Club pilots race small four-rotor aircraft through gates and trees, watching live video in goggles. They crash often and repair between heats. They need a ready-built mini FPV (first-person-view) racing quadcopter for the 130 mm class, measured diagonally between motors, with 3-inch propellers. The buyer adds a battery and radio receiver.

It flies outdoors in dry weather, over grass and dust. Spares must come from any hobby shop, so the usual small-craft interfaces are fixed:

- electronics on a 20 x 20 mm M2 pattern
- motor feet with four M2 threads on a 9 mm circle
- a 19 mm wide camera with M2 side threads
- T-mount propellers (1.5 mm shaft, M2 on a 5 mm circle)
- an XT30 battery plug

We are a small drone company. We have a general workshop for printing, cutting, bending and machining, and a board assembler nearby. The usual outside moulders, casters, stampers, finishers and hobby wholesalers are within reach.

| Target | Value |
|---|---|
| Volume | 5,000 a year |
| Factory cost | 70 USD at most |
| Mass without battery | 100 g at most |
| Battery | 3 or 4 lithium cells, 16.8 V at most, up to 65 g |
| Peak electric power, in bursts | 464 W |
| Full thrust to flying weight | at least 6 to 1 |
| Outline with propellers turning | within 200 x 200 mm |
| Height without battery | 70 mm at most |
| Camera uptilt, set by the pilot | at least 20 to 45 degrees |
| Snag or landing on its back | 45 N, up or down, on whatever guards the electronics |
| Field repair | structure and camera changed without soldering |
| After a crash | heard in long grass, seen from behind |
| Air temperature | 0 to 40 °C |

---

Positions are in mm. x runs toward the tail, z is up from the ground, and the origin lies under the electronics.

## What a race asks of the craft

**1. Thrust sets the motor.** At the limits the craft weighs 100 + 65 = 165 g, or 1.62 N. Six times that over four rotors is 2.43 N each. I estimate that a 3 x 3 inch three-blade propeller gives 2.6 N at 29,600 rpm, still to be tested. The structure is designed for 2.8 N per rotor.

**2. An 1106 outrunner, 4,500 rpm/V.** It gives 60/(2π x 4,500) = 2.12 mN m per amp. At 9.7 A, less 0.5 A idling, that is 19.5 mN m. Torque follows thrust, so 2.43 N needs 19.5 x 2.43/2.6 = 18 mN m. With the same turns and current, a stator 4 mm high instead of 6 would give about 13 and fail. The motor is bought whole and balanced, with two 1.5 x 4 x 2 mm ball bearings. A reducer would only add mass.

## Fitting four discs round a camera

**3. A slightly uneven X.** The motors stand at (-40.5, ±52.5) and (41, ±49), 130 mm across the diagonal. Front and rear discs clear each other by 5.4 mm. The front pair is wider because the nose of the cage reaches x = -40, level with the front motors. At y = 49 their tips would come in to 49 - 38.1 = 10.9, and the cage's outer face is at 11.5.

**4. A narrow cage with the boards passing through it.** Two upright plates stand 19 mm apart, which is the camera's width, so they hold the camera directly. The boards are up to 29.2 mm wide, over the speed controller's solder pads, and stick out under the plates' arches.
- A cage outside the boards would reach y = 16.6, but the front discs come in to 14.4.
- A flat roof on pillars would still need two cheeks for the camera.

**5. One flat plate carries everything.** Bolted-on arms would let one arm be replaced, but they need a second centre plate and eight more screws. Guard hoops round the propellers, 10 mm high and 1 mm thick, would add about 2.7 g each and use most of the spare mass. The price of my choice is that one broken arm scraps the plate.

**6. The battery goes underneath.** The top offers only two curved 2 mm edges, and the antenna needs that space. The underside is flat, with flush screws along the body. The pack therefore takes the landings, and a pierced lithium pack can burn. Guarding it is a need still missed. It takes a skid plate below the pack, under the same strap; its outline has to suit the packs that pilots use, and its thickness has to be found by drop tests. The model has no skid yet. This, and the backup cell that the buzzer and lamps need, hold up its release.

## A frame that is cheap to break

**7. Phenolic laminate, 3 mm below and 2 mm in the cage.** The cost aim decides this. Woven carbon and epoxy sheet is far stiffer but dearer, and it conducts. Laminate insulates, which helps where the bus capacitor lies 0.6 mm above the deck.
- The arm is 9 x 3 mm, loaded 47 mm from the body: 2.8 x 47/(9 x 3²/6) = 9.7 MPa. Thrust is no threat.
- Stiffness is the weak side. Taking 7 GPa, the tip rises 2.8 x 47³/(3 x 7,000 x 20.25) = 0.7 mm. With about 10 g at the tip, the arm rings near 100 Hz. Hover is at 188 Hz, so the motors pass through this as they spin up, and it limits how sharply the controls can be tuned. That stays open until test flights: if the flight controller's filters can't cope, the arms must be wider or of stiffer sheet.

**8. Three cross members.** The nose block and top bar are aluminium 6061-T6, cut from square and hexagon bar. The tail block is moulded nylon, because the battery leads run through it and must not lie on metal. Its 2.4 mm channels squeeze the 2.6 mm leads to keep the plug's pull off the solder.

## Seeing forward while flying nose-down

**9. Camera tilt by friction.** One M2 screw a side clamps the camera between the plates. The pivot lies near the centre of the cage's front curve, so the lens stays at least 0.4 mm behind the plate edge as it tilts. Travel is 14 to 51.5 degrees. There are no built stops: the camera's plug meets the antenna tie at one end and the flight controller's front plug at the other.

**10. The antenna leans back 41 degrees.** When the craft pitches down until a camera set at 42 degrees looks level, the antenna stands within about a degree of upright. Its tip is 60 mm high. Upright on the same tie it would reach 71 mm and break the height limit.

## Power, boards and wires

**11. Three stacked boards.** Speed controller, flight controller and video transmitter sit on nylon spacers, 5 mm apart. On a single board, one burnt power stage would scrap the gyro and video as well. A fourth board at the tail carries a buzzer and two lamps.

**12. The plug limits the current.** 464 W at 16.8 V is 27.6 A, and the XT30 takes 30 A peak and 15 A mean. The flight controller measures current and trims throttle. There is no main switch or fuse; pulling the plug cuts everything, the buzzer and lamps too. The plug sits between the bare rear propellers, so the flight controller is set at the factory to keep the motors dead until the radio arms them, and to stop them when its signal is lost.

**13. Wiring.** Three 26 AWG leads run along each arm to the speed controller. Camera, tail board and antenna have plugs, so the cage lifts off without soldering. The receiver gets four free pads.

## Making 5,000 a year

- **Plates:** routed wet from sheet, which binds the dust. Slots have dog-bone corners for square tabs. Left and right side plates are the same piece. A stamping die would have to be remade for each change of outline.
- **Nose block and top bar:** sawn, drilled, tapped and black anodised.
- **Tail block:** injection moulded. The mould parts across the lead channels, and slides form the screw holes.
- **Boards:** made and populated by the board assembler.
- **Bought:** motors, propellers, camera, antenna, plugs, spacers and screws. Motor screws are 6 mm long: 3 in the plate and 3 in the foot. One millimetre more would reach the windings.

## Assembly and repair

1. Build the cage on one side plate: nose block, top bar, camera, tail board, then the second side plate.
2. Screw the motors to the bottom plate and sleeve their leads.
3. Screw down the tail block.
4. Fit the lowest spacers and the speed controller with its battery leads. Press the leads into the tail block and solder the motor leads.
5. Add the flight controller, transmitter, nuts and harnesses.
6. Hold the cage above its slots, plug in the camera, lower the cage and fit its screws. Plug in the tail board.
7. Tie on the antenna. Set the flight controller through its USB socket. With a battery and a test receiver, check that the motors stay dead until the radio arms them, and stop when its signal is lost. Fit the propellers last.

To lift the cage, undo the nose centre screw and two tail screws and pull three plugs. To change the bottom plate, take the cage off, then unscrew the motors, stack and tail block and lift them off together, still soldered.

## Check against the brief

| Target | Verdict |
|---|---|
| 130 mm class, 3-inch propellers, standard interfaces | Met |
| 5,000 a year | Routing, bar work, one mould and bought parts suit it; the workshop hours for 3 x 5,000 = 15,000 plates are still to be worked out |
| Cost | Not costed; laminate, shared side plates and stock parts serve it, but all parts and labour, with skid and backup cell, must be priced before release |
| Mass, 100 g | 87 g as modelled; still to be weighed with skid and backup cell, which must share the other 13 g |
| Battery, 16.8 V and 65 g | Met: motors rated for 16.8 V, bus capacitor for 25 V, and 65 g carried in the thrust sum below; the pilot supplies the strap |
| 464 W | Met only while a 4-cell pack holds 15.5 V under load; missed below that, and always on 3 cells, for the plug's 30 A limit trims it. Question to the buyer: is 30 x 12.6 = 378 W at most, and 30 x 11.1 = 333 W once the pack sags to 11.1 V, enough on 3 cells? |
| Thrust, 6 to 1 | To be tested; estimate 4 x 2.6/1.49 = 7.0 at 152 g, or 6.4 at 165 g, on a full 4-cell pack; if full thrust takes all 464 W, 3 cells at 333 W give only about 6.4 x (333/464)^(2/3) = 5.1, so they must be tested too. By that sum they miss: the propeller and motor must give more thrust per watt, or the buyer must say whether 6 to 1 is needed on 3 cells |
| Outline | Met, 158 x 181 mm; the battery plug ends inside it |
| Height | Met, 60 mm |
| Tilt | Met, 14 to 51.5 degrees |
| 45 N on the cage | To be tested; about 65 MPa in the arch, to be compared with the bending strength of the laminate grade bought; the arch may touch the rear stack studs 1.7 mm below; top studs 5 mm long, not 4, would leave it only 0.7 mm; if it touches, 3 mm studs still hold the 1 mm board and 1.6 mm nut, and leave 2.5 mm, over the nuts |
| Repair without soldering | Met for structure and camera; a new motor needs soldering. Whether a new bottom plate, with 24 screws to undo, fits between heats has to be timed |
| Heard and seen | Missed if the battery comes unplugged, for the buzzer and lamps then go dead; they need a small backup cell, with an off button, or they would run on after every heat. Its size, place, charging and cost have to be worked out, and the model has none yet. With the battery in, to be tested |
| 0 to 40 °C | To be tested; the speed controller has no heat sink and needs flight wind, so long bench runs need a fan |
| Grass and dust | To be tested; the bearings are shielded, but the boards and motors are open, with a 0.2 mm air gap |

design.py (build123d, millimetres) builds the pieces and their assembly, and ends with product, the parts list, where each made piece names the folder of its shop programs. Its other words: bodies: what moves as one, the first standing still; joins: how the copies of a body hold; joints: a tree, each at 0 in the pose drawn; holds_by: the pair that keeps a setting, or hand, or load; stops: copies that meet at the end of a range; cables: drawn only; order: each copy with the way it comes from, and how far; show: about six seconds of the product at work; in_place: wound, tied or threaded where it sits; yearly: how many are made in a year; spec: the ratings, loads, sizes and flows of such a product; drives: what moves each axis; tools: tool points with their payload; balances: it walks, flies, swims or balances. Part 1 of 2:

FILE: design.py
"""130 mm FPV racing quadcopter with 3-inch props. The nose points to -x, the left side to -y; the origin lies under the board stack."""
import math

from build123d import *


# ---- Screws
M2, M2_PITCH, M2_CLEAR = 2, 0.4, 2.2
M3, M3_PITCH, M3_CLEAR = 3, 0.5, 3.2
CAP_HEAD_D, CAP_HEAD_H = 3.8, 2  # ISO 4762 M2
SUNK_HEAD_D, SUNK_HEAD_H, SINK_D = 3.8, 1.2, 4.4  # ISO 7046 M2, and its 90 degree countersink to ISO 15065
MOTOR_SCREW_L, PROP_SCREW_L, CAMERA_SCREW_L, CAGE_SCREW_L = 6, 7, 6, 6
STACK_SCREW_L, CENTRE_SCREW_L, TAIL_CENTRE_SCREW_L = 6, 6, 8

# ---- Bottom plate
PLATE_T = 3
PLATE_Z = CAP_HEAD_H  # the craft stands on the heads of its motor screws
DECK = PLATE_Z + PLATE_T
FRONT_MOTOR, REAR_MOTOR = (-40.5, 52.5), (41, 49)  # the right-hand pair
ARM_W, PAD_D, PAD_HOLE = 9, 16, 4.5
NOSE_X, TAIL_X, WAIST = -32, 26.7, 15.4
BODY = [(NOSE_X, 12.4), (-15, 17.3), (-12, WAIST), (12, WAIST), (24, 24), (20, 13.5), (TAIL_X, 12.7)]
BLENDS = {(NOSE_X, 12.4): 3.5, (-18, 16.4): 3, (-6, WAIST): 6, (7, WAIST): 6, (22.4, 19.7): 10, (20, 13.5): 1.1, (TAIL_X, 12.7): 2}  # corner: radius
PAD_BLEND = 5
STACK_PITCH = 20  # the 20 x 20 M2 flight stack standard
WINDOW, BRACE_W, CORNER_R = 17.4, 2.2, 0.6
VENT_X = -17.8
VENT = [(5.2, 5.2), (-2.6, 6.2), (-6.1, -0.6), (-3.8, -2.6), (-1.5, -0.6), (0.3, 3.1)]  # one of two commas round VENT_X
SLOT_PLAY, RELIEF_D = 0.3, 1.2

# ---- Cage; places in the side plate are (x, z)
SIDE_T, CAGE_W = 2, 19  # takes the 19 mm micro camera standard
TAB_L, FRONT_LEG_X, REAR_LEG_X = 4.2, -24.2, 19.3
TAB_X = (FRONT_LEG_X - TAB_L / 2, REAR_LEG_X + TAB_L / 2)
BACK = [(-31, DECK), (-40, 21.5), (-31.3, 36.4), (-12.5, 37.8), (16.3, 28.9), (27.8, 16.9), (25.4, DECK)]
ARCH = [(FRONT_LEG_X, 10), (-21.7, 23.5), (-15.9, 29.4), (12.5, 27.4), (20.2, 14.8), (REAR_LEG_X, 8)]
EYE = [(-27.5, 10.8), (-36.3, 20.5), (-32, 32.5), (-21.8, 34.5)]
BACK_HEADING, EYE_HEADING = 132, 148
PIVOT, LUG_D = (-29, 24.8), 5.6
BRIDGE_W, BRIDGE_ANGLE, BRIDGE_DROP = 3, 28, 0.5
BLOCK, BLOCK_R, NOSE_BLOCK_X, TAIL_BLOCK_X = 6, 0.6, -28.5, 23  # the blocks' section
BLOCK_Z = DECK + BLOCK / 2
TOP_BAR, TOP_BAR_AF = (-16, 34.2), 5
CAGE_HOLES = [(NOSE_BLOCK_X, BLOCK_Z), TOP_BAR, (TAIL_BLOCK_X, BLOCK_Z)]
END_THREAD_L, END_DRILL_L, MOUTH = 4.8, 6.2, 0.2  # M3 in both ends of the top bar and the nose block
LEAD_D, LEAD_Y, LEAD_Z = 2.6, 2.9, 10  # 18 AWG silicone battery leads
GRIP_D, GRIP_SLOT, GRIP_FLARE = 2.4, 2, 0.4  # the tail block's channels squeeze the leads and take the plug's pull
M2_PILOT, M3_PILOT, PILOT_L = 1.7, 2.5, 4.6  # for the thread-forming screws in the tail block
CORING, CORING_L, CORING_UP = (1.8, 1.5), 4.5, -1.2  # a pocket under each channel evens the moulding's walls

# ---- Motor 1106, bought whole with its bell trued and balanced; heights over the deck
MOTOR_D, MOTOR_H = 14, 14
MOTOR_PCD, PROP_PCD = 9, 5  # the 4 x M2 on 9 motor foot and the T-mount prop seat
BASE_H, FOOT_H, FOOT_W, GUARD_ID, WINDOW_R = 3.3, 2.2, 4.2, 12, 0.8
TUBE_D, TUBE_BORE, TUBE_TOP, COLLAR_D = 5, 3.2, 11.6, 5.6
BEARING_D, BEARING_W, RACE_D, SHAFT_D = 4, 2, 2.3, 1.5  # 681X ZZ
BEARING_GRIP, GLUE_GAP = 0.01, 0.04  # on diameter; shoulders, the shaft's collar, the shim and the clip hold the bearings endwise
LEAD_IN = 0.15
STATOR_D, STATOR_H, STATOR_Z, TEETH = 11, 6, 4.5, 9
YOKE_D, TOOTH_W, SHOE_T, SLOT_OPENING = 6.2, 1, 0.45, 0.8
COIL_R0, COIL_R1, COIL_T, COIL_END = 3.15, 4.85, 0.55, 0.9
TAILS_R = 4.8  # where the coils' three joints hang in a window of the base
RING_Z, RING_TOP, RING_ID = 3.55, 11.3, 13.2
POLES, MAGNET_ARC, MAGNET_H, AIR_GAP = 12, 24, 6.4, 0.2
MAGNET_TOP, COMB_H = STATOR_Z + (STATOR_H + MAGNET_H) / 2, 2  # the cap's spigot seats the magnets, and its teeth space them
CAP_ID, CAP_FLOOR, CAP_BORE = 12, 12, SHAFT_D - 0.01  # the cap is pressed down the prop end of the shaft to its collar
RIM_TOP, SHOULDER_D, SHOULDER_TOP, SEAT_D = 11.7, 13.4, 12.7, 10.4
SPOKE_W, CAP_HUB_D, CAP_WINDOW_R = 3.6, 8, 1.1
WASHER_D, WASHER_T = 2.3, 0.4  # the shim that is picked to set the end float
CLIP_D, CLIP_T, CLIP_GROOVE_D, CLIP_GROOVE_W = 3.2, 0.3, 1.2, 0.4  # DIN 6799 1.2
SHAFT_END, SHAFT_TOP = -1.5, MOTOR_H + 3

# ---- Propeller 3 x 3, three blades on the T-mount standard: a stock part, bought balanced
HUB_D, HUB_H, HUB_DRAFT, HUB_ROUND, ROOT_BLEND = 9.6, 5, 1, 0.4, 0.5
HUB_BORE, HUB_SCREW_HOLE, HUB_SCREW_ANGLE = SHAFT_D + 0.05, M2_CLEAR, -25
EDGE_LAND = 0.2  # the thickness of a blade's edges
CHORD_STATIONS, FULLNESS = [0, 0.1, 0.3, 0.7, 0.9, 1], [0.8, 1, 0.8, 0.5]
BLADE = [  # radius, leading edge y and z, trailing edge y and z, thickness, camber
    (3.7, 2.2, 3.7, -2.2, 1.2, 2.2, 0),
    (5.5, 3.7, 4.1, -3.3, 0.9, 2, 0.1),
    (8, 5.2, 4.7, -4.6, 0.6, 1.6, 0.2),
    (11.5, 6, 5.2, -5.4, 0.4, 1.25, 0.3),
    (16, 6.2, 5.5, -5.5, 0.3, 1, 0.3),
    (22.5, 5.7, 5.1, -5, 0.3, 0.8, 0.3),
    (29, 4.6, 4.1, -4.3, 0.4, 0.65, 0.2),
    (33.4, 3.4, 3.2, -3.7, 0.6, 0.55, 0.2),
    (36.3, 2.3, 2.7, -3.3, 0.8, 0.5, 0.1),
    (38, 0.9, 2.2, -2.9, 1, 0.5, 0.1)]
ROTORS = {  # place, hand (1 anticlockwise from above), heading of the first blade
    "front left": ((FRONT_MOTOR[0], -FRONT_MOTOR[1]), -1, 90),
    "front right": (FRONT_MOTOR, 1, 308),
    "rear right": (REAR_MOTOR, -1, 234),
    "rear left": ((REAR_MOTOR[0], -REAR_MOTOR[1]), 1, 10)}

# ---- Board stack
SPACER_H, SPACER_AF = 5, 4
STUD_L, SPACER_DEPTH = 4, 3.5  # every stud and screw ends 0.5 or more short of its hole's floor
ESC_W, ESC_T, FC_W, FC_T, VTX_W, VTX_T, BOARD_R = 27, 1.6, 27.5, 1, 26, 1, 3
FC_CORNER = 2.2
ESC_Z = DECK + SPACER_H
FC_Z = ESC_Z + ESC_T + SPACER_H
VTX_Z = FC_Z + FC_T + SPACER_H
POSTS = [(x * STACK_PITCH / 2, y * STACK_PITCH / 2) for x in (-1, 1) for y in (-1, 1)]
ESC_WAIST, PHASE_PITCH, PHASE_Y, LOBE_D, BOARD_NOTCH_R = 25.6, 3.5, 13.4, 2.4, 0.5
PHASE_X = [(k - 2.5) * PHASE_PITCH for k in range(6)]
PHASE_PADS = [(x, side * PHASE_Y) for side in (-1, 1) for x in PHASE_X]
BEAD_D, BEAD_H = 2.2, 1.2
BATTERY_PAD_X, BATTERY_PAD_Y, BATTERY_HOLE, BATTERY_TAB, BATTERY_TAB_W = 12, 2.1, 2.3, 0.5, 16  # the leads are soldered in from below
BATTERY_PADS = [(BATTERY_PAD_X, side * BATTERY_PAD_Y) for side in (1, -1)]
CAN_D, CAN_L, CAN_AT = 5, 7, (16.2, 5.3, 8.1)  # the bus capacitor lies across behind the speed controller, its bung inward
CAN_LEG_D, CAN_LEG_PITCH, CAN_PADS = 0.5, 2, [(12.9, 4.35), (12.9, 7.05)]  # plus and minus
VTX_WAIST = 22
SH_L, SH_H, SH_WALLS, SH_PLUG_OUT = 4.25, 2.9, 2, 2  # JST SH, ways at 1 mm
LINK_WAYS, VTX_WAYS, TAIL_WAYS = 7, 6, 4
PLUG_GRIP = 0.04  # the friction lock of the small plugs
LINK_X, VTX_SOCKET, TAIL_SOCKET = -13, (12.5, 3), (11.6, -3)  # the sockets' mouths; the tail's, and the one under the speed controller
USB_W, USB_H, USB_L, USB_Y, USB_LIP = 7.5, 2.5, 5.6, -14, 0.2  # micro USB type B
BUTTON, UFL = (3, -9), (-3.5, -4)
BUTTON_W, BUTTON_L, BUTTON_H = 4.6, 2.4, 1.9
WIRE_PITCH, REAR_PAD_X, CAMERA_PADS_AT = 1.5, 12.4, (6.3, -9.8)
LINK_WIRES = {**{f"THROTTLE{n}": "yellow" for n in range(1, 5)}, "CURRENT": "yellow", "GND": "black", "VBAT": "red"}  # net: colour, from left to right
CAMERA_WIRES = {"+5V": "red", "GND": "black", "CAMERA": "yellow"}
VTX_WIRES = {"+5V": "red", "GND": "black", "CONTROL": "blue", "VIDEO": "yellow"}
TAIL_WIRES = {"+5V": "red", "GND": "black", "DATA": "yellow", "BUZZ": "blue"}
CAMERA_PADS = [(CAMERA_PADS_AT[0], CAMERA_PADS_AT[1] + (k - 1) * WIRE_PITCH) for k in range(3)]
TAIL_PAD_Y = [TAIL_SOCKET[1] + (k - 1.5) * WIRE_PITCH for k in range(4)]
VTX_PAD_Y = [(k + 1) * WIRE_PITCH for k in range(4)]
TAIL_BOARD, TAIL_BOARD_T, TAIL_BOARD_H, TAIL_TAB_H = (22, 16.5), 1, 9.4, 4.4
TAIL_SLOT_W, TAIL_SLOT_L, TAIL_PAD_UP = TAIL_BOARD_T + 0.1, TAIL_TAB_H + 0.8, -3.4  # the slot's round ends meet the tab's corners with 0.1 of play
BUZZER_D, BUZZER_H = 9, 5.5
LAMP, LAMP_H, LAMP_Y = 3.5, 1.6, 6.9  # 3535 lamps, to keep clear of the buzzer

# ---- Camera: z is its optical axis, x its top, and the pivot the origin
CAMERA_TILT, CAMERA_W = 42, CAGE_W
CAMERA_THREAD_L = 4.6  # the M2 pivot threads of a micro camera
FACE_Z, FACE_T, CAMERA_BACK, CAMERA_BOARD_T = 0.3, 2, -4.5, 1
BARREL_D, BARREL_TOP, LOCK_RING_D, LOCK_RING_T = 11, 4.3, 11, 2
LENS_THREAD, LENS_PITCH, LENS_D, LENS_TOP, LENS_BACK = 8, 0.5, 12, 9.6, -1.5  # M8 x 0.5 board lens
BEZEL_D, BEZEL_STEP, GLASS_D = 8.8, 0.3, 3.4
CAMERA_SOCKET, CAMERA_SOCKET_SIZE, CAMERA_PLUG_END = (7.4, -3.3), (3.2, 9, 4), -12.2
BOARD_SCREWS, BOARD_SCREW_D, BOARD_SCREW_L = [(7.9, 7), (-7.9, -7)], 1.2, 3.5  # hold the sensor board on the case
CAMERA_WIRE_Y = [CAMERA_SOCKET[1] + (k - 2) * WIRE_PITCH for k in range(3)]

# ---- Antenna, on the tail of a cable tie round the top bar
ANTENNA_Y, ANTENNA_RISE, ANTENNA_OFF, ANTENNA_FOOT = -4, 49, 5, 10.8
ANTENNA_L, SLEEVE_D, SLEEVE_L, WHIP_D = 26, 4.8, 11.5, 3.3
TIE_W, TIE_T, TIE_OFF, TIE_GRIP = 2, 0.7, 4, 9
COAX_D, COAX_OFF, COAX_TURN_X = 1.13, 0.7, -13

# ---- Leads
XT30_X, XT30_L, XT30_W, XT30_H, XT30_PITCH, CUP_L = 62.5, 12.5, 10.2, 5.2, 5, 3  # XT30U-M
SHRINK_L, SHRINK_D = 13, 3.4
PHASE_D, WIRE_D = 1.1, 0.7  # 26 AWG and 30 AWG, their cores
WRAP_FROM, WRAP_L, WRAP_T = 7.5, 17, 0.35  # the sleeve over each motor's leads

UP = (Align.CENTER, Align.CENTER, Align.MIN)
DOWN = (Align.CENTER, Align.CENTER, Align.MAX)


def heading(degrees):
    return Vector(math.cos(math.radians(degrees)), math.sin(math.radians(degrees)))


def bearing_of(place):
    return math.degrees(math.atan2(place[1], place[0]))


def arcs(points, degrees):
    """A smooth chain of arcs through the points, which starts at that heading."""
    way, chain = heading(degrees), []
    for start, end in zip(points, points[1:]):
        chain.append(Edge.make_tangent_arc(start, way, end))
        way = chain[-1] % 1
    return chain


def corner(sketch, place):
    return sketch.vertices().sort_by_distance((*place, 0))[0]


def turned(profile):
    """The solid that a profile of (radius, z) sweeps round z."""
    with BuildPart(mode=Mode.PRIVATE) as solid:
        with BuildSketch(Plane.XZ):
            Polygon(*profile, align=None)
        revolve(axis=Axis.Z)
    return solid.part


# ================================================================ frame

def plate_outline():
    with BuildSketch(mode=Mode.PRIVATE) as outline:
        Polygon(*[(x, -y) for x, y in BODY], *BODY[::-1], align=None)
        for place, _, _ in ROTORS.values():
            with Locations(Rot(0, 0, bearing_of(place))):
                Rectangle(math.hypot(*place), ARM_W, align=(Align.MIN, Align.CENTER))
            with Locations(place):
                Circle(PAD_D / 2)
        for place, _, _ in ROTORS.values():
            neck = Vector(place) - heading(bearing_of(place)) * PAD_D / 2
            fillet(outline.vertices().sort_by_distance(neck)[:2], PAD_BLEND)
        for (x, y), radius in BLENDS.items():
            fillet([corner(outline, (x, y)), corner(outline, (x, -y))], radius)
    return outline.sketch


def plate_windows():
    with BuildSketch(mode=Mode.PRIVATE) as comma:
        with BuildLine():
            ThreePointArc(*VENT[:3])
            ThreePointArc(*VENT[2:5])
            ThreePointArc(*VENT[4:], VENT[0])
        make_face()
        fillet(corner(comma, VENT[0]), CORNER_R)
    with BuildSketch(mode=Mode.PRIVATE) as windows:
        Rectangle(WINDOW, WINDOW)
        for angle in (45, -45):
            Rectangle(2 * WINDOW, BRACE_W, rotation=angle, mode=Mode.SUBTRACT)
        fillet(windows.vertices(), CORNER_R)
        with Locations((VENT_X, 0)), PolarLocations(0, 2):
            add(comma.sketch)
    return windows.sketch


SLOTS = [(x, side * (CAGE_W + SIDE_T) / 2) for x in TAB_X for side in (-1, 1)]
RELIEFS = [(x + a * (TAB_L + SLOT_PLAY - RELIEF_D) / 2, y + b * (SIDE_T + SLOT_PLAY) / 2) for x, y in SLOTS for a in (-1, 1) for b in (-1, 1)]
SUNK_HOLES = [*POSTS, (NOSE_BLOCK_X, 0), (TAIL_BLOCK_X, 0)]
FOOT_HOLES = [(MOTOR_PCD / 2 * a, MOTOR_PCD / 2 * b) for a, b in ((1, 0), (0, 1), (-1, 0), (0, -1))]
SEAT_HOLES = [(x * PROP_PCD / MOTOR_PCD, y * PROP_PCD / MOTOR_PCD) for x, y in FOOT_HOLES]
MOTOR_HOLES = [(x + a, y + b) for (x, y), _, _ in ROTORS.values() for a, b in FOOT_HOLES]


def make_bottom_plate():
    with BuildPart() as plate:
        extrude(plate_outline(), amount=PLATE_T, dir=(0, 0, 1))
        with BuildSketch():
            add(plate_windows())
            with Locations(*SLOTS):
                Rectangle(TAB_L + SLOT_PLAY, SIDE_T + SLOT_PLAY)
            with Locations(*RELIEFS):
                Circle(RELIEF_D / 2)  # dog-bone corners let the square tabs in
        extrude(amount=PLATE_T, both=True, mode=Mode.SUBTRACT)
        with Locations(*[place for place, _, _ in ROTORS.values()]):
            Hole(PAD_HOLE / 2)
        with Locations(*MOTOR_HOLES):
            Hole(M2_CLEAR / 2)
        with Locations(*[Location((x, y, 0), (180, 0, 0)) for x, y in SUNK_HOLES]):
            CounterSinkHole(M2_CLEAR / 2, SINK_D / 2, counter_sink_angle=90)  # flush, for the battery lies here
    return plate.part


def side_outline():
    front, rear = FRONT_LEG_X - TAB_L, REAR_LEG_X + TAB_L
    with BuildSketch(mode=Mode.PRIVATE) as outline:
        with BuildLine():
            add(arcs(BACK, BACK_HEADING))
            Polyline(BACK[-1], (rear, DECK), (rear, PLATE_Z), (REAR_LEG_X, PLATE_Z), ARCH[-1])
            add(arcs(ARCH, 90))
            Polyline(ARCH[0], (FRONT_LEG_X, PLATE_Z), (front, PLATE_Z), (front, DECK), BACK[0])
        make_face()
        fillet(corner(outline, ARCH[-1]), 3)
        chamfer(outline.vertices().group_by(Axis.Y)[0], 0.3)  # leads the tabs into their slots
        with Locations((front - RELIEF_D / 2, DECK), (rear + RELIEF_D / 2, DECK)):
            Circle(RELIEF_D / 2, mode=Mode.SUBTRACT)  # the shoulders seat flat on the deck
    return outline.sketch


def side_windows():
    with BuildSketch(mode=Mode.PRIVATE) as windows:
        with BuildLine():
            add(arcs(EYE, EYE_HEADING))
            Line(EYE[-1], EYE[0])
        make_face()
        with Locations((PIVOT[0], PIVOT[1] - BRIDGE_DROP)):
            Rectangle(30, BRIDGE_W, rotation=BRIDGE_ANGLE, mode=Mode.SUBTRACT)
        with Locations(PIVOT):
            Circle(LUG_D / 2, mode=Mode.SUBTRACT)
        fillet([v for v in windows.vertices() if all((Vector(v) - Vector(p)).length > 0.01 for p in EYE[1:-1])], CORNER_R)
        with Locations((TAIL_BOARD[0] + TAIL_BOARD_T / 2, TAIL_BOARD[1])):
            SlotOverall(TAIL_SLOT_L, TAIL_SLOT_W, rotation=90)  # for the tail board's tab
    return windows.sketch


def make_side_plate():
    with BuildPart() as side:
        extrude(side_outline(), amount=SIDE_T, dir=(0, 0, 1))
        extrude(side_windows(), amount=SIDE_T, both=True, mode=Mode.SUBTRACT)
        with Locations(*CAGE_HOLES):
            Hole(M3_CLEAR / 2)
        with Locations(PIVOT):
            Hole(M2_CLEAR / 2)
    return side.part


def end_holes():
    """The blind M3 holes in both ends of a cross member that lies along y."""
    core = (M3 - M3_PITCH) / 2
    hole = turned([(0, 0), (M3 / 2 + MOUTH, 0), (M3 / 2, -MOUTH), (M3 / 2, -END_THREAD_L), (core, -END_THREAD_L),
                   (core, -END_DRILL_L), (0, -END_DRILL_L - core * math.tan(math.radians(20)))])
    return [Location((0, side * CAGE_W / 2, 0), (-side * 90, 0, 0)) * hole for side in (-1, 1)]


def make_top_bar():
    with BuildPart() as bar:
        with BuildSketch(Plane.XZ):
            RegularPolygon(TOP_BAR_AF / 2, 6, major_radius=False, rotation=30)
        extrude(amount=CAGE_W / 2, both=True)
        add(end_holes(), mode=Mode.SUBTRACT)
    return bar.part


def make_nose_block():
    with BuildPart() as block:
        with BuildSketch(Plane.XZ):
            RectangleRounded(BLOCK, BLOCK, BLOCK_R)
        extrude(amount=CAGE_W / 2, both=True)
        add(end_holes(), mode=Mode.SUBTRACT)
        Hole(M2 / 2)  # tapped for the centre screw that holds the cage down
    return block.part


def make_tail_block():
    """Nylon, so that no metal lies against the battery leads; they are pressed into its channels from above."""
    r, end, up = GRIP_D / 2, BLOCK / 2, LEAD_Z - BLOCK_Z
    channel = turned([(0, -end), (r + GRIP_FLARE, -end), (r, -end + 2 * GRIP_FLARE), (r, end - 2 * GRIP_FLARE), (r + GRIP_FLARE, end), (0, end)])
    with BuildPart() as block:
        with BuildSketch(Plane.XZ):
            RectangleRounded(BLOCK, BLOCK, BLOCK_R)
        extrude(amount=CAGE_W / 2, both=True)
        with Locations(*[Location((0, side * CAGE_W / 2, 0), (-side * 90, 0, 0)) for side in (-1, 1)]):
            Hole(M3_PILOT / 2, PILOT_L)
        Hole(M2_PILOT / 2)
        with Locations(*[(0, side * LEAD_Y, up) for side in (-1, 1)]):
            add(channel, rotation=(0, 90, 0), mode=Mode.SUBTRACT)
            Box(BLOCK, GRIP_SLOT, BLOCK, align=UP, mode=Mode.SUBTRACT)
        add(tail_coring(), mode=Mode.SUBTRACT)
    return block.part


def tail_coring():
    with BuildPart(mode=Mode.PRIVATE) as pockets:
        with BuildSketch(Plane.YZ.offset(-BLOCK / 2)):
            with Locations(*[(side * LEAD_Y, CORING_UP) for side in (-1, 1)]):
                RectangleRounded(*CORING, 0.5)
        extrude(amount=CORING_L, taper=1)
    return pockets.part


# ================================================================ motor

def quadrants(inner_d, outer_d, spoke_w, radius):
    """Four windows between the spokes of a cross, with rounded corners."""
    with BuildSketch(mode=Mode.PRIVATE) as windows:
        Circle(outer_d / 2)
        Circle(inner_d / 2, mode=Mode.SUBTRACT)
        for angle in (0, 90):
            Rectangle(2 * outer_d, spoke_w, rotation=angle, mode=Mode.SUBTRACT)
        fillet(windows.vertices(), radius)
    return windows.sketch


def base_windows():
    return quadrants(COLLAR_D, GUARD_ID, FOOT_W, WINDOW_R)


def base_reliefs():
    return quadrants(COLLAR_D, MOTOR_D + 4, FOOT_W, WINDOW_R)


def cap_windows():
    return quadrants(CAP_HUB_D, MOTOR_D + 4, SPOKE_W, CAP_WINDOW_R)


def make_motor_base():
    seat, bore, tube = (BEARING_D - BEARING_GRIP) / 2, TUBE_BORE / 2, (TUBE_D - GLUE_GAP) / 2
    with BuildPart() as base:
        add(turned([(seat + LEAD_IN, 0), (MOTOR_D / 2, 0), (MOTOR_D / 2, BASE_H), (COLLAR_D / 2, BASE_H), (COLLAR_D / 2, STATOR_Z),
                    (tube, STATOR_Z), (tube, TUBE_TOP - LEAD_IN), (tube - LEAD_IN, TUBE_TOP), (seat + LEAD_IN, TUBE_TOP),
                    (seat, TUBE_TOP - LEAD_IN), (seat, TUBE_TOP - BEARING_W), (bore, TUBE_TOP - BEARING_W),
                    (bore, BEARING_W), (seat, BEARING_W), (seat, LEAD_IN)]))
        extrude(base_windows(), amount=BASE_H, dir=(0, 0, 1), mode=Mode.SUBTRACT)  # cooling air, and the leads
        extrude(base_reliefs(), amount=FOOT_H, dir=(0, 0, 1), mode=Mode.SUBTRACT)  # leaves four feet under a guard ring
        with Locations(*FOOT_HOLES):
            Hole(M2 / 2)
    return base.part


def make_bell_cap():
    spigot, step, gap = (RING_ID - GLUE_GAP) / 2, (MOTOR_D - SHOULDER_D) / 2, 360 / POLES - MAGNET_ARC
    with BuildPart(mode=Mode.PRIVATE) as tooth:
        with BuildSketch(Plane.XZ):
            with Locations((spigot, MAGNET_TOP)):
                Rectangle(spigot - CAP_ID / 2, COMB_H, align=Align.MAX)
        revolve(axis=Axis.Z, revolution_arc=gap - 0.5)
    with BuildPart() as cap:
        add(turned([(CAP_BORE / 2, CAP_FLOOR), (CAP_ID / 2, CAP_FLOOR), (CAP_ID / 2, MAGNET_TOP), (spigot, MAGNET_TOP),
                    (spigot, RING_TOP), (MOTOR_D / 2, RING_TOP), (MOTOR_D / 2, RIM_TOP),
                    (SHOULDER_D / 2, RIM_TOP + step), (SHOULDER_D / 2, SHOULDER_TOP), (SEAT_D / 2, MOTOR_H), (CAP_BORE / 2, MOTOR_H)]))
        with PolarLocations(0, POLES, MAGNET_ARC + 0.25):
            add(tooth.part)
        with BuildSketch(Plane.XY.offset(RIM_TOP)):
            add(cap_windows())
        extrude(amount=MOTOR_H, mode=Mode.SUBTRACT)
        with Locations(*SEAT_HOLES):
            Cylinder(M2 / 2, MOTOR_H, align=UP, mode=Mode.SUBTRACT)
    return cap.part


def make_rotor_ring():
    with BuildPart() as ring:
        with BuildSketch(Plane.XY.offset(RING_Z)):
            Circle(MOTOR_D / 2)
            Circle(RING_ID / 2, mode=Mode.SUBTRACT)
        extrude(amount=RING_TOP - RING_Z)
    return ring.part


def make_motor_shaft():
    r, groove = SHAFT_D / 2, -WASHER_T
    with BuildPart() as shaft:
        add(turned([(0, SHAFT_END), (r - LEAD_IN, SHAFT_END), (r, SHAFT_END + LEAD_IN), (r, groove - CLIP_GROOVE_W),
                    (CLIP_GROOVE_D / 2, groove - CLIP_GROOVE_W), (CLIP_GROOVE_D / 2, groove), (r, groove),
                    (r, TUBE_TOP), (RACE_D / 2, TUBE_TOP), (RACE_D / 2, CAP_FLOOR), (r, CAP_FLOOR),  # the collar between bearing and cap
                    (r, SHAFT_TOP - LEAD_IN), (r - LEAD_IN, SHAFT_TOP), (0, SHAFT_TOP)]))
    return shaft.part


def make_magnet():
    inner, outer = STATOR_D / 2 + AIR_GAP, (RING_ID - GLUE_GAP) / 2
    with BuildPart() as magnet:
        with BuildSketch(Plane.XZ):
            with Locations(((inner + outer) / 2, STATOR_Z + STATOR_H / 2)):
                Rectangle(outer - inner, MAGNET_H)
        revolve(axis=Axis.Z, revolution_arc=MAGNET_ARC)
    return magnet.part


def make_stator_core():
    with BuildPart() as core:
        with BuildSketch(Plane.XY.offset(STATOR_Z)):
            Circle(STATOR_D / 2)
            Circle(STATOR_D / 2 - SHOE_T, mode=Mode.SUBTRACT)
            with PolarLocations(STATOR_D / 2, TEETH, 180 / TEETH):
                Rectangle(2, SLOT_OPENING, mode=Mode.SUBTRACT)
            with PolarLocations(STATOR_D / 4, TEETH):
                Rectangle(STATOR_D / 2 - SHOE_T, TOOTH_W)
            Circle(YOKE_D / 2)
            Circle(TUBE_D / 2, mode=Mode.SUBTRACT)
        extrude(amount=STATOR_H)
    return core.part


def make_windings():
    with BuildPart(mode=Mode.PRIVATE) as coil:
        with BuildSketch(Plane.YZ.offset(COIL_R0)):
            with Locations((0, STATOR_Z + STATOR_H / 2)):
                RectangleRounded(TOOTH_W + 2 * COIL_T, STATOR_H + 2 * COIL_END, 0.9)
                Rectangle(TOOTH_W, STATOR_H, mode=Mode.SUBTRACT)
        extrude(amount=COIL_R1 - COIL_R0)
    with BuildPart() as windings:
        with PolarLocations(0, TEETH):
            add(coil.part)
        with BuildSketch(Plane.XY.offset(STATOR_Z - COIL_END + 0.1)):  # the links from coil to coil
            Circle(COIL_R1 - 0.4)
            Circle(COIL_R0 + 0.4, mode=Mode.SUBTRACT)
        extrude(amount=0.4)
        with BuildSketch(Plane.XY.offset(0.3)):  # the three sleeved joints to the leads
            with Locations((TAILS_R, 0)):
                RectangleRounded(1, 2.7, 0.45)
        extrude(amount=STATOR_Z - COIL_END)
    return windings.part


def make_bearing_outer():
    r, shield = BEARING_D / 2, RACE_D / 2 + 0.05
    with BuildPart() as ring:
        add(turned([(shield, 0.1), (r - 0.4, 0.1), (r - 0.4, 0), (r - 0.1, 0), (r, 0.1), (r, BEARING_W - 0.1), (r - 0.1, BEARING_W),
                    (r - 0.4, BEARING_W), (r - 0.4, BEARING_W - 0.1), (shield, BEARING_W - 0.1)]))  # one body with its balls and shields
    return ring.part


def make_bearing_inner():
    with BuildPart() as ring:
        Cylinder(RACE_D / 2, BEARING_W, align=UP)
        Hole(SHAFT_D / 2)
    return ring.part


def make_thrust_washer():
    with BuildPart() as washer:
        Cylinder(WASHER_D / 2, WASHER_T, align=UP)
        Hole(SHAFT_D / 2 + 0.025)
    return washer.part


def make_shaft_clip():
    with BuildPart() as clip:
        with BuildSketch():
            Circle(CLIP_D / 2)
            Circle(CLIP_GROOVE_D / 2, mode=Mode.SUBTRACT)
            Polygon((0, -0.5), (0.5, -0.5), (2, -1.1), (2, 1.1), (0.5, 0.5), (0, 0.5), align=None, mode=Mode.SUBTRACT)
        extrude(amount=CLIP_T)
    return clip.part


# ================================================================ propeller

def blade_section(radius, lead_y, lead_z, trail_y, trail_z, thickness, camber):
    """A cambered section, thickest towards its leading edge."""
    lead, trail = Vector(radius, lead_y, lead_z), Vector(radius, trail_y, trail_z)
    line = [lead + (trail - lead) * t + Vector(0, 0, 4 * camber * t * (1 - t)) for t in CHORD_STATIONS]
    lean = (lead - trail).length / (lead_y - trail_y)
    halves = [Vector(0, 0, lean * t / 2) for t in (EDGE_LAND, *(thickness * f for f in FULLNESS), EDGE_LAND)]
    upper, lower = ([p + h * side for p, h in zip(line, halves)] for side in (1, -1))
    return Wire([Edge.make_spline(upper, parameters=CHORD_STATIONS), Edge.make_line(upper[-1], lower[-1]),
                 Edge.make_spline(lower, parameters=CHORD_STATIONS), Edge.make_line(lower[0], upper[0])])


def make_prop_ccw():
    taper = HUB_H / 2 * math.tan(math.radians(HUB_DRAFT))
    blade = Solid.make_loft([blade_section(*row) for row in BLADE])
    with BuildPart() as prop:
        add(turned([(0, 0), (HUB_D / 2 - taper, 0), (HUB_D / 2, HUB_H / 2), (HUB_D / 2 - taper, HUB_H), (0, HUB_H)]))
        fillet(prop.edges().filter_by(GeomType.CIRCLE).sort_by(Axis.Z)[-1], HUB_ROUND)
        with PolarLocations(0, 3):
            add(blade)
        roots = [e for e in prop.edges().filter_by(GeomType.BSPLINE) if all(abs(math.hypot(v.X, v.Y) - HUB_D / 2) < 0.06 for v in e.vertices())]
        fillet(roots, ROOT_BLEND)
        Hole(HUB_BORE / 2)
        with PolarLocations(PROP_PCD / 2, 2, HUB_SCREW_ANGLE):
            Hole(HUB_SCREW_HOLE / 2)
    return prop.part


def make_prop_cw():
    with BuildPart() as prop:
        add(mirror(make_prop_ccw(), Plane.XZ, mode=Mode.PRIVATE))
    return prop.part


# ================================================================ boards, and what stands on them

def esc_outline():
    with BuildSketch(mode=Mode.PRIVATE) as outline:
        RectangleRounded(ESC_W, ESC_WAIST, BOARD_R - 0.6)
        with Locations(*[(x, y - math.copysign(LOBE_D / 2, y)) for x, y in PHASE_PADS]):
            SlotCenterToCenter(LOBE_D, LOBE_D, rotation=90)  # a lobe for each motor lead
        with Locations((ESC_W / 2, 0)):
            Polygon((-1, -BATTERY_TAB_W / 2 - 3), (BATTERY_TAB, -BATTERY_TAB_W / 2), (BATTERY_TAB, BATTERY_TAB_W / 2), (-1, BATTERY_TAB_W / 2 + 3), align=None)
        fillet([v for v in outline.vertices() if v.X > ESC_W / 2 - 0.01 and abs(v.Y) < BATTERY_TAB_W / 2 + 2], 1)
        fillet([v for v in outline.vertices() if abs(abs(v.Y) - ESC_WAIST / 2) < 0.01 and abs(v.X) < PHASE_X[-1] + LOBE_D * 0.6], BOARD_NOTCH_R)
    return outline.sketch


def fc_outline():
    with BuildSketch(mode=Mode.PRIVATE) as outline:
        Rectangle(FC_W, FC_W)
        chamfer(outline.vertices(), FC_CORNER)
        fillet(outline.vertices(), 1)
    return outline.sketch


def vtx_outline():
    with BuildSketch(mode=Mode.PRIVATE) as outline:
        RectangleRounded(VTX_W, VTX_W, BOARD_R - 0.2)
        for side in (-1, 1):
            Polygon(*[(x, side * y) for x, y in ((-6, VTX_WAIST / 2), (6, VTX_WAIST / 2), (9, VTX_WAIST / 2 + 3), (-9, VTX_WAIST / 2 + 3))][::side],
                    align=None, mode=Mode.SUBTRACT)  # notched between the corner ears
        fillet([v for v in outline.vertices() if abs(v.X) < 9], 1.5)
    return outline.sketch


def tail_outline():
    with BuildSketch(mode=Mode.PRIVATE) as outline:
        RectangleRounded(CAGE_W - 0.2, TAIL_BOARD_H, 0.5)
        Rectangle(CAGE_W + 2 * SIDE_T, TAIL_TAB_H)
        with GridLocations(CAGE_W - 0.2, TAIL_TAB_H + 2 * BOARD_NOTCH_R, 2, 2):
            Circle(BOARD_NOTCH_R, mode=Mode.SUBTRACT)  # router reliefs at the tabs' roots
    return outline.sketch


def stack_board(outline, thickness):
    with BuildPart() as board:
        extrude(outline, amount=thickness, dir=(0, 0, 1))
        with Locations(*POSTS):
            Hole(M2_CLEAR / 2)
    return board.part


def make_speed_controller():
    with BuildPart() as board:
        add(stack_board(esc_outline(), ESC_T))
        with Locations(*BATTERY_PADS):
            Hole(BATTERY_HOLE / 2)
    return board.part


def make_flight_controller():
    return stack_board(fc_outline(), FC_T)


def make_video_transmitter():
    return stack_board(vtx_outline(), VTX_T)


def make_tail_board():
    with BuildPart() as board:
        extrude(tail_outline(), amount=TAIL_BOARD_T, dir=(0, 0, 1))
    return board.part


def make_solder_bead():
    radius = (BEAD_D ** 2 / 4 + BEAD_H ** 2) / (2 * BEAD_H)
    with BuildPart() as bead:
        with Locations((0, 0, BEAD_H - radius)):
            Sphere(radius)
        split(bisect_by=Plane.XY)
    return bead.part


def make_capacitor():
    """Its bung is at y = 0, with plus above minus, and its legs are bent up to the pads under the speed controller."""
    r, top, half = CAN_D / 2, ESC_Z - CAN_AT[2] - CAN_LEG_D / 2, CAN_LEG_PITCH / 2
    (x, plus), (_, minus) = [(x - CAN_AT[0], y - CAN_AT[1]) for x, y in CAN_PADS]
    legs = [[(0, 0.3, half), (0, plus, half), (x + 0.5, plus, top), (x - 0.4, plus, top)],
            [(0, 0.3, -half), (0, plus, -half), (x, plus, -half), (x, minus - 0.5, top), (x, minus + 0.5, top)]]
    can = turned([(0, 0.2), (r - 0.8, 0.2), (r - 0.8, 0), (r - 0.3, 0), (r, 0.3), (r, 0.7), (r - 0.3, 1.1), (r, 1.5), (r, CAN_L - 0.3), (r - 0.3, CAN_L), (0, CAN_L)])
    with BuildPart() as capacitor:
        add(can, rotation=(-90, 0, 0))
        for points in legs:
            with BuildLine() as leg:
                FilletPolyline(*points, radius=0.4)
            with BuildSketch(Plane(leg.line @ 0, z_dir=leg.line % 0)):
                Circle(CAN_LEG_D / 2)
            sweep(path=leg.line)
    return capacitor.part


def sh_ways(count):
    return [k - (count - 1) / 2 for k in range(count)]


def make_sh_socket(ways):
    """Its mouth is at x = 0 and faces +x."""
    with BuildPart() as socket:
        Box(SH_L, ways + SH_WALLS, SH_H, align=(Align.MAX, Align.CENTER, Align.MIN))
        with Locations((0, 0, SH_H / 2)):
            Box(6, ways + 0.6, SH_H - 1, mode=Mode.SUBTRACT)
    return socket.part


def make_sh_plug(ways):
    with BuildPart() as plug:
        with Locations((0, 0, SH_H / 2)):
            Box(3, ways + 0.6 + PLUG_GRIP, SH_H - 1, align=(Align.MAX, Align.CENTER, Align.CENTER))
            Box(SH_PLUG_OUT, ways + SH_WALLS, SH_H - 0.4, align=(Align.MIN, Align.CENTER, Align.CENTER))
        with Locations(*[(SH_PLUG_OUT, y, SH_H / 2) for y in sh_ways(ways)]):
            Box(1, WIRE_D, 1.3, mode=Mode.SUBTRACT)
    return plug.part


def make_usb_socket():
    """Its mouth is at y = 0 and faces -y."""
    w = USB_W / 2
    with BuildPart() as socket:
        with BuildSketch(Plane.XZ) as shell:
            Polygon((-w + 1.1, 0), (w - 1.1, 0), (w, 1.1), (w, USB_H), (-w, USB_H), (-w, 1.1), align=None)
            fillet(shell.vertices(), 0.5)
        extrude(amount=-USB_L)
        with BuildSketch(Plane.XZ):
            offset(shell.sketch_local, USB_LIP)  # the flared lip that leads the plug in
        extrude(amount=-USB_LIP)
        with Locations(*[(side * 2.2, 2, USB_H) for side in (-1, 1)]):
            Box(0.7, 1.2, 0.8, mode=Mode.SUBTRACT)  # windows for the plug's latches
        with BuildSketch(Plane.XZ):
            offset(shell.sketch_local, -0.3)
            with Locations((0, USB_H - 0.9)):
                Rectangle(5, 0.6, mode=Mode.SUBTRACT)  # the tongue
        extrude(amount=-USB_L + 1.5, mode=Mode.SUBTRACT)
    return socket.part


def make_button():
    with BuildPart() as button:
        Box(BUTTON_W, BUTTON_L, BUTTON_H, align=UP)
        with Locations((0, -BUTTON_L / 2, 0.5)):
            Box(1.8, 1.4, 0.9, align=UP)
    return button.part


def make_ufl_socket():
    with BuildPart() as socket:
        Box(2.6, 2.6, 0.35, align=UP)
        Cylinder(1, 1.25, align=UP)
    return socket.part


def make_ufl_plug():
    with BuildPart() as plug:
        with Locations((0, 0, 0.45)):
            Cylinder(1.35, 1.9, align=UP)
        with Locations((0, 0, 1.7)):
            Box(3, 1.5, 1.3, align=(Align.MAX, Align.CENTER, Align.CENTER))  # the crimp on the coax
        Cylinder(1, 1.25, align=UP, mode=Mode.SUBTRACT)
    return plug.part


def make_buzzer():
    with BuildPart() as buzzer:
        Cylinder(BUZZER_D / 2, BUZZER_H, align=UP)
        fillet(buzzer.edges().sort_by(Axis.Z)[-1], 0.3)
        with Locations((0, 0, BUZZER_H)):
            Hole(0.8, 2)
    return buzzer.part


def make_lamp():
    with BuildPart() as lamp:
        Box(LAMP, LAMP, LAMP_H, align=UP)
        with Locations((0, 0, LAMP_H)):
            Hole(LAMP * 0.4, 0.2)
    return lamp.part


# ================================================================ camera

def make_camera_case():
    with BuildPart() as case:
        with BuildSketch(Plane.XY.offset(CAMERA_BACK)):
            RectangleRounded(CAMERA_W, CAMERA_W - 1, 1.5)
        extrude(amount=FACE_Z - CAMERA_BACK)
        with BuildSketch(Plane.XY.offset(FACE_Z)):
            RectangleRounded(CAMERA_W, CAMERA_W - 1, 1.5)
        with BuildSketch(Plane.XY.offset(FACE_Z + 0.8)):
            RectangleRounded(CAMERA_W - 2, CAMERA_W - 4, 1.5)
        loft()
        with Locations((0, 0, FACE_Z + 0.8)):
            Cone(BARREL_D / 2 + 1.6, BARREL_D / 2, 1.5, align=UP)  # blends the barrel into the face
        with Locations((0, 0, FACE_Z - FACE_T)):
            Box(CAMERA_W - 6, CAMERA_W, 5, align=DOWN, mode=Mode.SUBTRACT)  # open at both sides
        Cylinder(BARREL_D / 2, BARREL_TOP, align=UP)
        Cylinder(2.1, CAMERA_W, rotation=(90, 0, 0))  # the two pivot bosses
        Cylinder(LENS_THREAD / 2, 20, mode=Mode.SUBTRACT)
        with Locations(*[Location((0, side * CAMERA_W / 2, 0), (-side * 90, 0, 0)) for side in (-1, 1)]):
            Hole(M2 / 2, CAMERA_THREAD_L + 0.3)
        with Locations(*[(x, y, CAMERA_BACK) for x, y in BOARD_SCREWS]):
            Cylinder(BOARD_SCREW_D / 2, BOARD_SCREW_L, align=UP, mode=Mode.SUBTRACT)
    return case.part


def make_sensor_board():
    with BuildPart() as board:
        with BuildSketch(Plane.XY.offset(CAMERA_BACK)):
            RectangleRounded(CAMERA_W - 0.4, CAMERA_W - 1, 1.5)
        extrude(amount=-CAMERA_BOARD_T)
        with Locations((0, 0, CAMERA_BACK)):
            Box(12.6, 14, 2.3, align=UP)  # the hood that keeps stray light out
            Box(10, 10, 2.3, align=UP, mode=Mode.SUBTRACT)
            Box(7, 7, 0.8, align=UP)  # 1/3 inch CMOS sensor
        with Locations((-2, 1, CAMERA_BACK - CAMERA_BOARD_T)):
            Box(7, 7, 0.9, align=DOWN)  # video processor
        with Locations(*BOARD_SCREWS):
            Hole(BOARD_SCREW_D / 2 + 0.1)
    return board.part


def make_lens():
    neck, cap, face = LENS_THREAD / 2, BARREL_TOP + LOCK_RING_T + 0.7, LENS_TOP - BEZEL_STEP
    with BuildPart() as lens:
        add(turned([(2.5, LENS_BACK), (neck, LENS_BACK), (neck, cap), (LENS_D / 2 - 1, cap), (LENS_D / 2, cap + 0.8), (LENS_D / 2, LENS_TOP),
                    (BEZEL_D / 2, LENS_TOP), (BEZEL_D / 2, face), (GLASS_D / 2, face), (GLASS_D / 2, face - 0.6), (2.5, face - 0.6)]))
        fillet(lens.edges().filter_by(GeomType.CIRCLE).group_by(Axis.Z)[-1].sort_by(SortBy.RADIUS)[-1], 1)
    return lens.part


def make_lens_glass():
    face = LENS_TOP - BEZEL_STEP
    with BuildPart() as glass:
        with BuildSketch(Plane.XZ):
            with BuildLine():
                Polyline((0, LENS_TOP), (0, LENS_BACK + 0.5), (2.5, LENS_BACK + 0.5), (2.5, face - 0.6), (GLASS_D / 2, face - 0.6), (GLASS_D / 2, face))
                TangentArc((0, LENS_TOP), (GLASS_D / 2, face), tangent=(1, 0))
            make_face()
        revolve(axis=Axis.Z)
    return glass.part


def make_lock_ring():
    with BuildPart() as ring:
        with BuildSketch(Plane.XY.offset(BARREL_TOP)):
            Circle(LOCK_RING_D / 2)
            with PolarLocations(LOCK_RING_D / 2, 36, 5):
                Rectangle(0.4, 0.4, rotation=45, mode=Mode.SUBTRACT)
            Circle(LENS_THREAD / 2, mode=Mode.SUBTRACT)
        extrude(amount=LOCK_RING_T)
    return ring.part


def make_camera_socket():
    high, wide, deep = CAMERA_SOCKET_SIZE
    with BuildPart() as socket:
        with Locations((*CAMERA_SOCKET, CAMERA_BACK - CAMERA_BOARD_T)):
            Box(high, wide, deep, align=DOWN)
        with Locations((*CAMERA_SOCKET, CAMERA_BACK - CAMERA_BOARD_T - 1)):
            Box(high - 1, wide - 1, deep, align=DOWN, mode=Mode.SUBTRACT)
            with Locations(*[(high / 2, side * wide / 6, 0.5) for side in (-1, 1)]):
                Box(0.5, 0.5, deep, align=DOWN, mode=Mode.SUBTRACT)  # two grooves along its top
    return socket.part


def make_camera_plug():
    high, wide, deep = CAMERA_SOCKET_SIZE
    mouth = CAMERA_BACK - CAMERA_BOARD_T - deep
    with BuildPart() as plug:
        with Locations((*CAMERA_SOCKET, mouth)):
            Box(high - 1, wide - 1 + PLUG_GRIP, deep - 1, align=UP)
            Box(high, wide, mouth - CAMERA_PLUG_END, align=DOWN)
    return plug.part


# ================================================================ antenna and leads

def make_cable_tie():
    """z runs up the antenna, and y along the top bar."""
    with BuildPart() as tie:
        with BuildSketch(Plane.XZ) as loop:
            RegularPolygon(TOP_BAR_AF / 2 + TIE_T, 6, major_radius=False, rotation=30)
            fillet(loop.vertices(), TIE_T)
            RegularPolygon(TOP_BAR_AF / 2, 6, major_radius=False, rotation=30, mode=Mode.SUBTRACT)
        extrude(amount=TIE_W / 2, both=True)
        with Locations((TOP_BAR_AF / 2, 0, 0)):
            Box(3, TIE_W + 1.6, 3, align=(Align.MIN, Align.CENTER, Align.CENTER))  # ratchet head
        with Locations((TIE_OFF, 0, 0)):
            Box(TIE_T, TIE_W, ANTENNA_FOOT + TIE_GRIP, align=UP)
    return tie.part


def make_antenna():
    with BuildPart() as antenna:
        add(turned([(0, 0), (SLEEVE_D / 2 - 0.4, 0), (SLEEVE_D / 2, 1), (SLEEVE_D / 2, SLEEVE_L), (WHIP_D / 2, SLEEVE_L + 2.5),
                    (WHIP_D / 2, ANTENNA_L), (WHIP_D / 2 - 0.6, ANTENNA_L), (WHIP_D / 2 - 0.6, ANTENNA_L - 2), (0, ANTENNA_L - 2)]))
        fillet([e for e in antenna.edges().filter_by(GeomType.CIRCLE) if 0.5 < e.center().Z < ANTENNA_L - 3], 2)
        with Locations((TIE_OFF - ANTENNA_OFF, 0, 0)):
            Box(TIE_T, TIE_W, TIE_GRIP, align=UP, mode=Mode.SUBTRACT)  # the shrink tube grips the tie's tail
    return antenna.part


def make_xt30_shell():
    with BuildPart() as shell:
        with BuildSketch(Plane.YZ) as section:
            Rectangle(XT30_W, XT30_H)
            chamfer(section.vertices().group_by(Axis.X)[0], 1.3)  # keyed on the minus side
            fillet(section.vertices(), 0.4)
        extrude(amount=XT30_L)
        with BuildSketch(Plane.YZ.offset(XT30_L)):
            offset(section.sketch_local, -0.6, kind=Kind.INTERSECTION)
        extrude(amount=-7, mode=Mode.SUBTRACT)
        with BuildSketch(Plane.YZ.offset(1.2)):  # finger grip
            Rectangle(XT30_W + 1, XT30_H + 1)
            offset(section.sketch_local, -0.3, kind=Kind.INTERSECTION, mode=Mode.SUBTRACT)
        extrude(amount=1.5, mode=Mode.SUBTRACT)
        with Locations((XT30_L, -XT30_W / 2, 0)):
            Box(2 * (XT30_L - 3.5), 0.5, 1, mode=Mode.SUBTRACT)  # a groove along the keyed side
        with BuildSketch(Plane.YZ):
            with GridLocations(XT30_PITCH, 0, 2, 1):
                Circle(1)
        extrude(amount=XT30_L, mode=Mode.SUBTRACT)
    return shell.part


def make_xt30_pin():
    with BuildPart() as pin:
        add(turned([(0, -CUP_L), (LEAD_D / 2, -CUP_L), (LEAD_D / 2, 0), (1, 0), (1, XT30_L - 1.5), (0.6, XT30_L - 1), (0, XT30_L - 1)]))
        with Locations((0, 0, XT30_L - 1)), PolarLocations(0, 2, angular_range=180):
            Box(3, 0.25, 4, align=DOWN, mode=Mode.SUBTRACT)  # slit crosswise into four springs
    return pin.part


def make_shrink_sleeve():
    bore = LEAD_D / 2
    with BuildPart() as sleeve:
        add(turned([(bore, 0), (bore, -SHRINK_L), (SHRINK_D / 2, -SHRINK_L), (SHRINK_D / 2, -CUP_L - 0.5), (bore + 0.25, -CUP_L + 0.5), (bore + 0.25, 0)]))
    return sleeve.part


def make_lead_wrap():
    with BuildPart() as wrap:
        with BuildSketch(Plane.YZ):
            SlotOverall(3 * PHASE_D + 0.2 + 2 * WRAP_T, PHASE_D + 0.1 + 2 * WRAP_T)
            SlotOverall(3 * PHASE_D + 0.2, PHASE_D + 0.1, mode=Mode.SUBTRACT)
        extrude(amount=WRAP_L)
    return wrap.part


# ================================================================ fasteners

def shank(d, length):
    return [(d / 2, -length + d * 0.12), (d * 0.38, -length), (0, -length)]

def make_cap_screw(length):
    with BuildPart() as screw:
        add(turned([(0, CAP_HEAD_H), (CAP_HEAD_D / 2 - 0.2, CAP_HEAD_H), (CAP_HEAD_D / 2, CAP_HEAD_H - 0.2), (CAP_HEAD_D / 2, 0), (M2 / 2, 0), *shank(M2, length)]))
        with BuildSketch(Plane.XY.offset(CAP_HEAD_H)):
            RegularPolygon(0.75, 6, major_radius=False)
        extrude(amount=-1.1, mode=Mode.SUBTRACT)
    return screw.part


def make_button_screw():
    with BuildPart() as screw:
        with BuildSketch(Plane.XZ):
            with BuildLine():
                Polyline((2.85, 0.35), (2.85, 0), (M3 / 2, 0), *shank(M3, CAGE_SCREW_L), (0, 1.65), (1.3, 1.65))
                RadiusArc((1.3, 1.65), (2.85, 0.35), 3)
            make_face()
        revolve(axis=Axis.Z)
        with BuildSketch(Plane.XY.offset(1.65)):
            RegularPolygon(1, 6, major_radius=False)
        extrude(amount=-1.1, mode=Mode.SUBTRACT)
    return screw.part


def make_sunk_screw(length):
    with BuildPart() as screw:
        add(turned([(0, 0), (SUNK_HEAD_D / 2, 0), (SUNK_HEAD_D / 2, (SUNK_HEAD_D - SINK_D) / 2), (M2 / 2, -SUNK_HEAD_H), *shank(M2, length)]))
        with BuildSketch():
            Rectangle(2, 0.45)
            Rectangle(0.45, 2)
        extrude(amount=-0.7, mode=Mode.SUBTRACT)
    return screw.part


def make_board_screw():
    with BuildPart() as screw:
        add(turned([(0, 0.5), (0.9, 0.5), (1.1, 0.3), (1.1, 0), (BOARD_SCREW_D / 2, 0), *shank(BOARD_SCREW_D, BOARD_SCREW_L)]))
        with BuildSketch(Plane.XY.offset(0.5)):
            Rectangle(1.2, 0.3)
            Rectangle(0.3, 1.2)
        extrude(amount=-0.4, mode=Mode.SUBTRACT)
    return screw.part


def make_spacer(stud):
    with BuildPart() as spacer:
        with BuildSketch():
            RegularPolygon(SPACER_AF / 2, 6, major_radius=False)
        extrude(amount=SPACER_H)
        Cylinder(M2 / 2, SPACER_H + stud, align=UP)
        chamfer(spacer.edges().sort_by(Axis.Z)[-1], 0.25)
        Cylinder(M2 / 2, SPACER_DEPTH, align=UP, mode=Mode.SUBTRACT)
    return spacer.part


def make_nut():
    with BuildPart() as nut:
        with BuildSketch():
            RegularPolygon(SPACER_AF / 2, 6, major_radius=False)
        extrude(amount=1.6)
        add(turned([(M2 / 2, 0), (2, 0), (2.4, 0.3), (2.4, 1.3), (2, 1.6), (M2 / 2, 1.6)]), mode=Mode.INTERSECT)
    return nut.part


# ================================================================ places

MOTOR_AT = [Location((x, y, DECK)) for (x, y), _, _ in ROTORS.values()]
INWARD_AT = [Location((*place, DECK), (0, 0, bearing_of(place) + 180)) for place, _, _ in ROTORS.values()]
STATOR_AT = [Location((x, y, DECK), (0, 0, bearing_of((-math.copysign(1, x), -math.copysign(1, y))))) for (x, y), _, _ in ROTORS.values()]
BELL_AT = [Location((*place, DECK), (0, 0, angle + hand * HUB_SCREW_ANGLE)) for place, hand, angle in ROTORS.values()]
PROP_AT = {way: [Location((*place, DECK + MOTOR_H), (0, 0, angle)) for place, hand, angle in ROTORS.values() if hand == way] for way in (1, -1)}
CAMERA_AT = Location((PIVOT[0], 0, PIVOT[1]), (0, CAMERA_TILT - 90, 0))
TIE_AT = Location((TOP_BAR[0], ANTENNA_Y, TOP_BAR[1]), (0, 90 - ANTENNA_RISE, 0))
ANTENNA_AT = TIE_AT * Pos(ANTENNA_OFF, 0, ANTENNA_FOOT)
TAIL_AT = Location(Plane.YZ.offset(TAIL_BOARD[0])) * Pos(0, TAIL_BOARD[1])
LINK_AT = [Location((LINK_X, 0, ESC_Z), (0, 180, 0)), Location((LINK_X, 0, FC_Z + FC_T), (0, 0, 180))]
VTX_SOCKET_AT, TAIL_SOCKET_AT = Location((*VTX_SOCKET, VTX_Z + VTX_T)), Location((*TAIL_SOCKET, FC_Z + FC_T))
UFL_AT = Location((*UFL, VTX_Z + VTX_T))
PIN_AT = [Location((XT30_X, side * XT30_PITCH / 2, LEAD_Z), (0, 90, 0)) for side in (-1, 1)]


def on_side(side, place):
    """Where a screw's head bears on the left (-1) or right (1) side plate."""
    return Location((place[0], side * (CAGE_W / 2 + SIDE_T), place[1]), (-side * 90, 0, 0))


if __name__ == "__main__":
    side_plate, base, cap, ring, shaft = make_side_plate(), make_motor_base(), make_bell_cap(), make_rotor_ring(), make_motor_shaft()
    core, windings, magnet, washer, clip = make_stator_core(), make_windings(), make_magnet(), make_thrust_washer(), make_shaft_clip()
    outer_ring, inner_ring, prop_cw, prop_ccw = make_bearing_outer(), make_bearing_inner(), make_prop_cw(), make_prop_ccw()
    motor_screw, prop_screw, camera_screw = map(make_cap_screw, (MOTOR_SCREW_L, PROP_SCREW_L, CAMERA_SCREW_L))
    stack_screw, cage_screw, board_screw = make_sunk_screw(STACK_SCREW_L), make_button_screw(), make_board_screw()
    spacer, nut, bead, lamp = make_spacer(STUD_L), make_nut(), make_solder_bead(), make_lamp()
    link_socket, link_plug, pin, sleeve, wrap = make_sh_socket(LINK_WAYS), make_sh_plug(LINK_WAYS), make_xt30_pin(), make_shrink_sleeve(), make_lead_wrap()
    tail_screw = make_button_screw()
    assembly = Compound(children=[
        Location((0, 0, PLATE_Z)) * make_bottom_plate(),  # Bottom plate-1
        Location((0, -CAGE_W / 2, 0), (90, 0, 0)) * side_plate,  # Side plate-1
        Location((0, CAGE_W / 2 + SIDE_T, 0), (90, 0, 0)) * side_plate,  # Side plate-2
        Location((NOSE_BLOCK_X, 0, BLOCK_Z)) * make_nose_block(),  # Nose block-1
        Location((TAIL_BLOCK_X, 0, BLOCK_Z)) * make_tail_block(),  # Tail block-1
        Location((TOP_BAR[0], 0, TOP_BAR[1]), (0, 90 - ANTENNA_RISE, 0)) * make_top_bar(),  # Top bar-1
        *[on_side(side, place) * cage_screw for side in (-1, 1) for place in CAGE_HOLES[:2]],  # Cage screw
        *[on_side(side, CAGE_HOLES[2]) * tail_screw for side in (-1, 1)],  # Tail screw
        Location((NOSE_BLOCK_X, 0, PLATE_Z), (180, 0, 0)) * make_sunk_screw(CENTRE_SCREW_L),  # Centre screw-1
        Location((TAIL_BLOCK_X, 0, PLATE_Z), (180, 0, 0)) * make_sunk_screw(TAIL_CENTRE_SCREW_L),  # Tail centre screw-1
        *[at * base for at in MOTOR_AT],  # Motor base
        *[at * core for at in STATOR_AT],  # Stator core
        *[at * windings for at in STATOR_AT],  # Stator windings
        *[at * Pos(0, 0, z) * outer_ring for at in MOTOR_AT for z in (0, TUBE_TOP - BEARING_W)],  # Bearing outer ring
        *[at * Pos(0, 0, z) * inner_ring for at in MOTOR_AT for z in (0, TUBE_TOP - BEARING_W)],  # Bearing inner ring
        *[at * cap for at in BELL_AT],  # Bell cap
        *[at * ring for at in BELL_AT],  # Rotor ring
        *[at * Rot(0, 0, k * 360 / POLES) * magnet for at in BELL_AT for k in range(POLES)],  # Magnet
        *[at * shaft for at in BELL_AT],  # Motor shaft
        *[at * Pos(0, 0, -WASHER_T) * washer for at in MOTOR_AT],  # Thrust washer
        *[at * Pos(0, 0, -WASHER_T - CLIP_T) * clip for at in MOTOR_AT],  # Shaft clip
        *[Location((x, y, PLATE_Z), (180, 0, 0)) * motor_screw for x, y in MOTOR_HOLES],  # Motor screw
        *[at * prop_cw for at in PROP_AT[-1]],  # Prop CW
        *[at * prop_ccw for at in PROP_AT[1]],  # Prop CCW
        *[at * Pos(side * PROP_PCD / 2, 0, MOTOR_H + HUB_H) * prop_screw for at in BELL_AT for side in (-1, 1)],  # Prop screw
        *[Location((x, y, PLATE_Z), (180, 0, 0)) * stack_screw for x, y in POSTS],  # Stack screw
        *[Location((x, y, z - SPACER_H)) * spacer for z in (ESC_Z, FC_Z, VTX_Z) for x, y in POSTS],  # Spacer
        *[Location((x, y, VTX_Z + VTX_T)) * nut for x, y in POSTS],  # Stack nut
        Location((0, 0, ESC_Z)) * make_speed_controller(),  # Speed controller-1
        *[Location((x, y, ESC_Z + ESC_T)) * bead for x, y in PHASE_PADS],  # Solder bead
        Location(CAN_AT) * make_capacitor(),  # Bus capacitor-1
        Location((0, 0, FC_Z)) * make_flight_controller(),  # Flight controller-1
        Location((0, USB_Y, FC_Z + FC_T)) * make_usb_socket(),  # USB socket-1
        Location((0, 0, VTX_Z)) * make_video_transmitter(),  # Video transmitter-1
        Location((*BUTTON, VTX_Z + VTX_T)) * make_button(),  # Channel button-1
        UFL_AT * make_ufl_socket(),  # Antenna socket-1
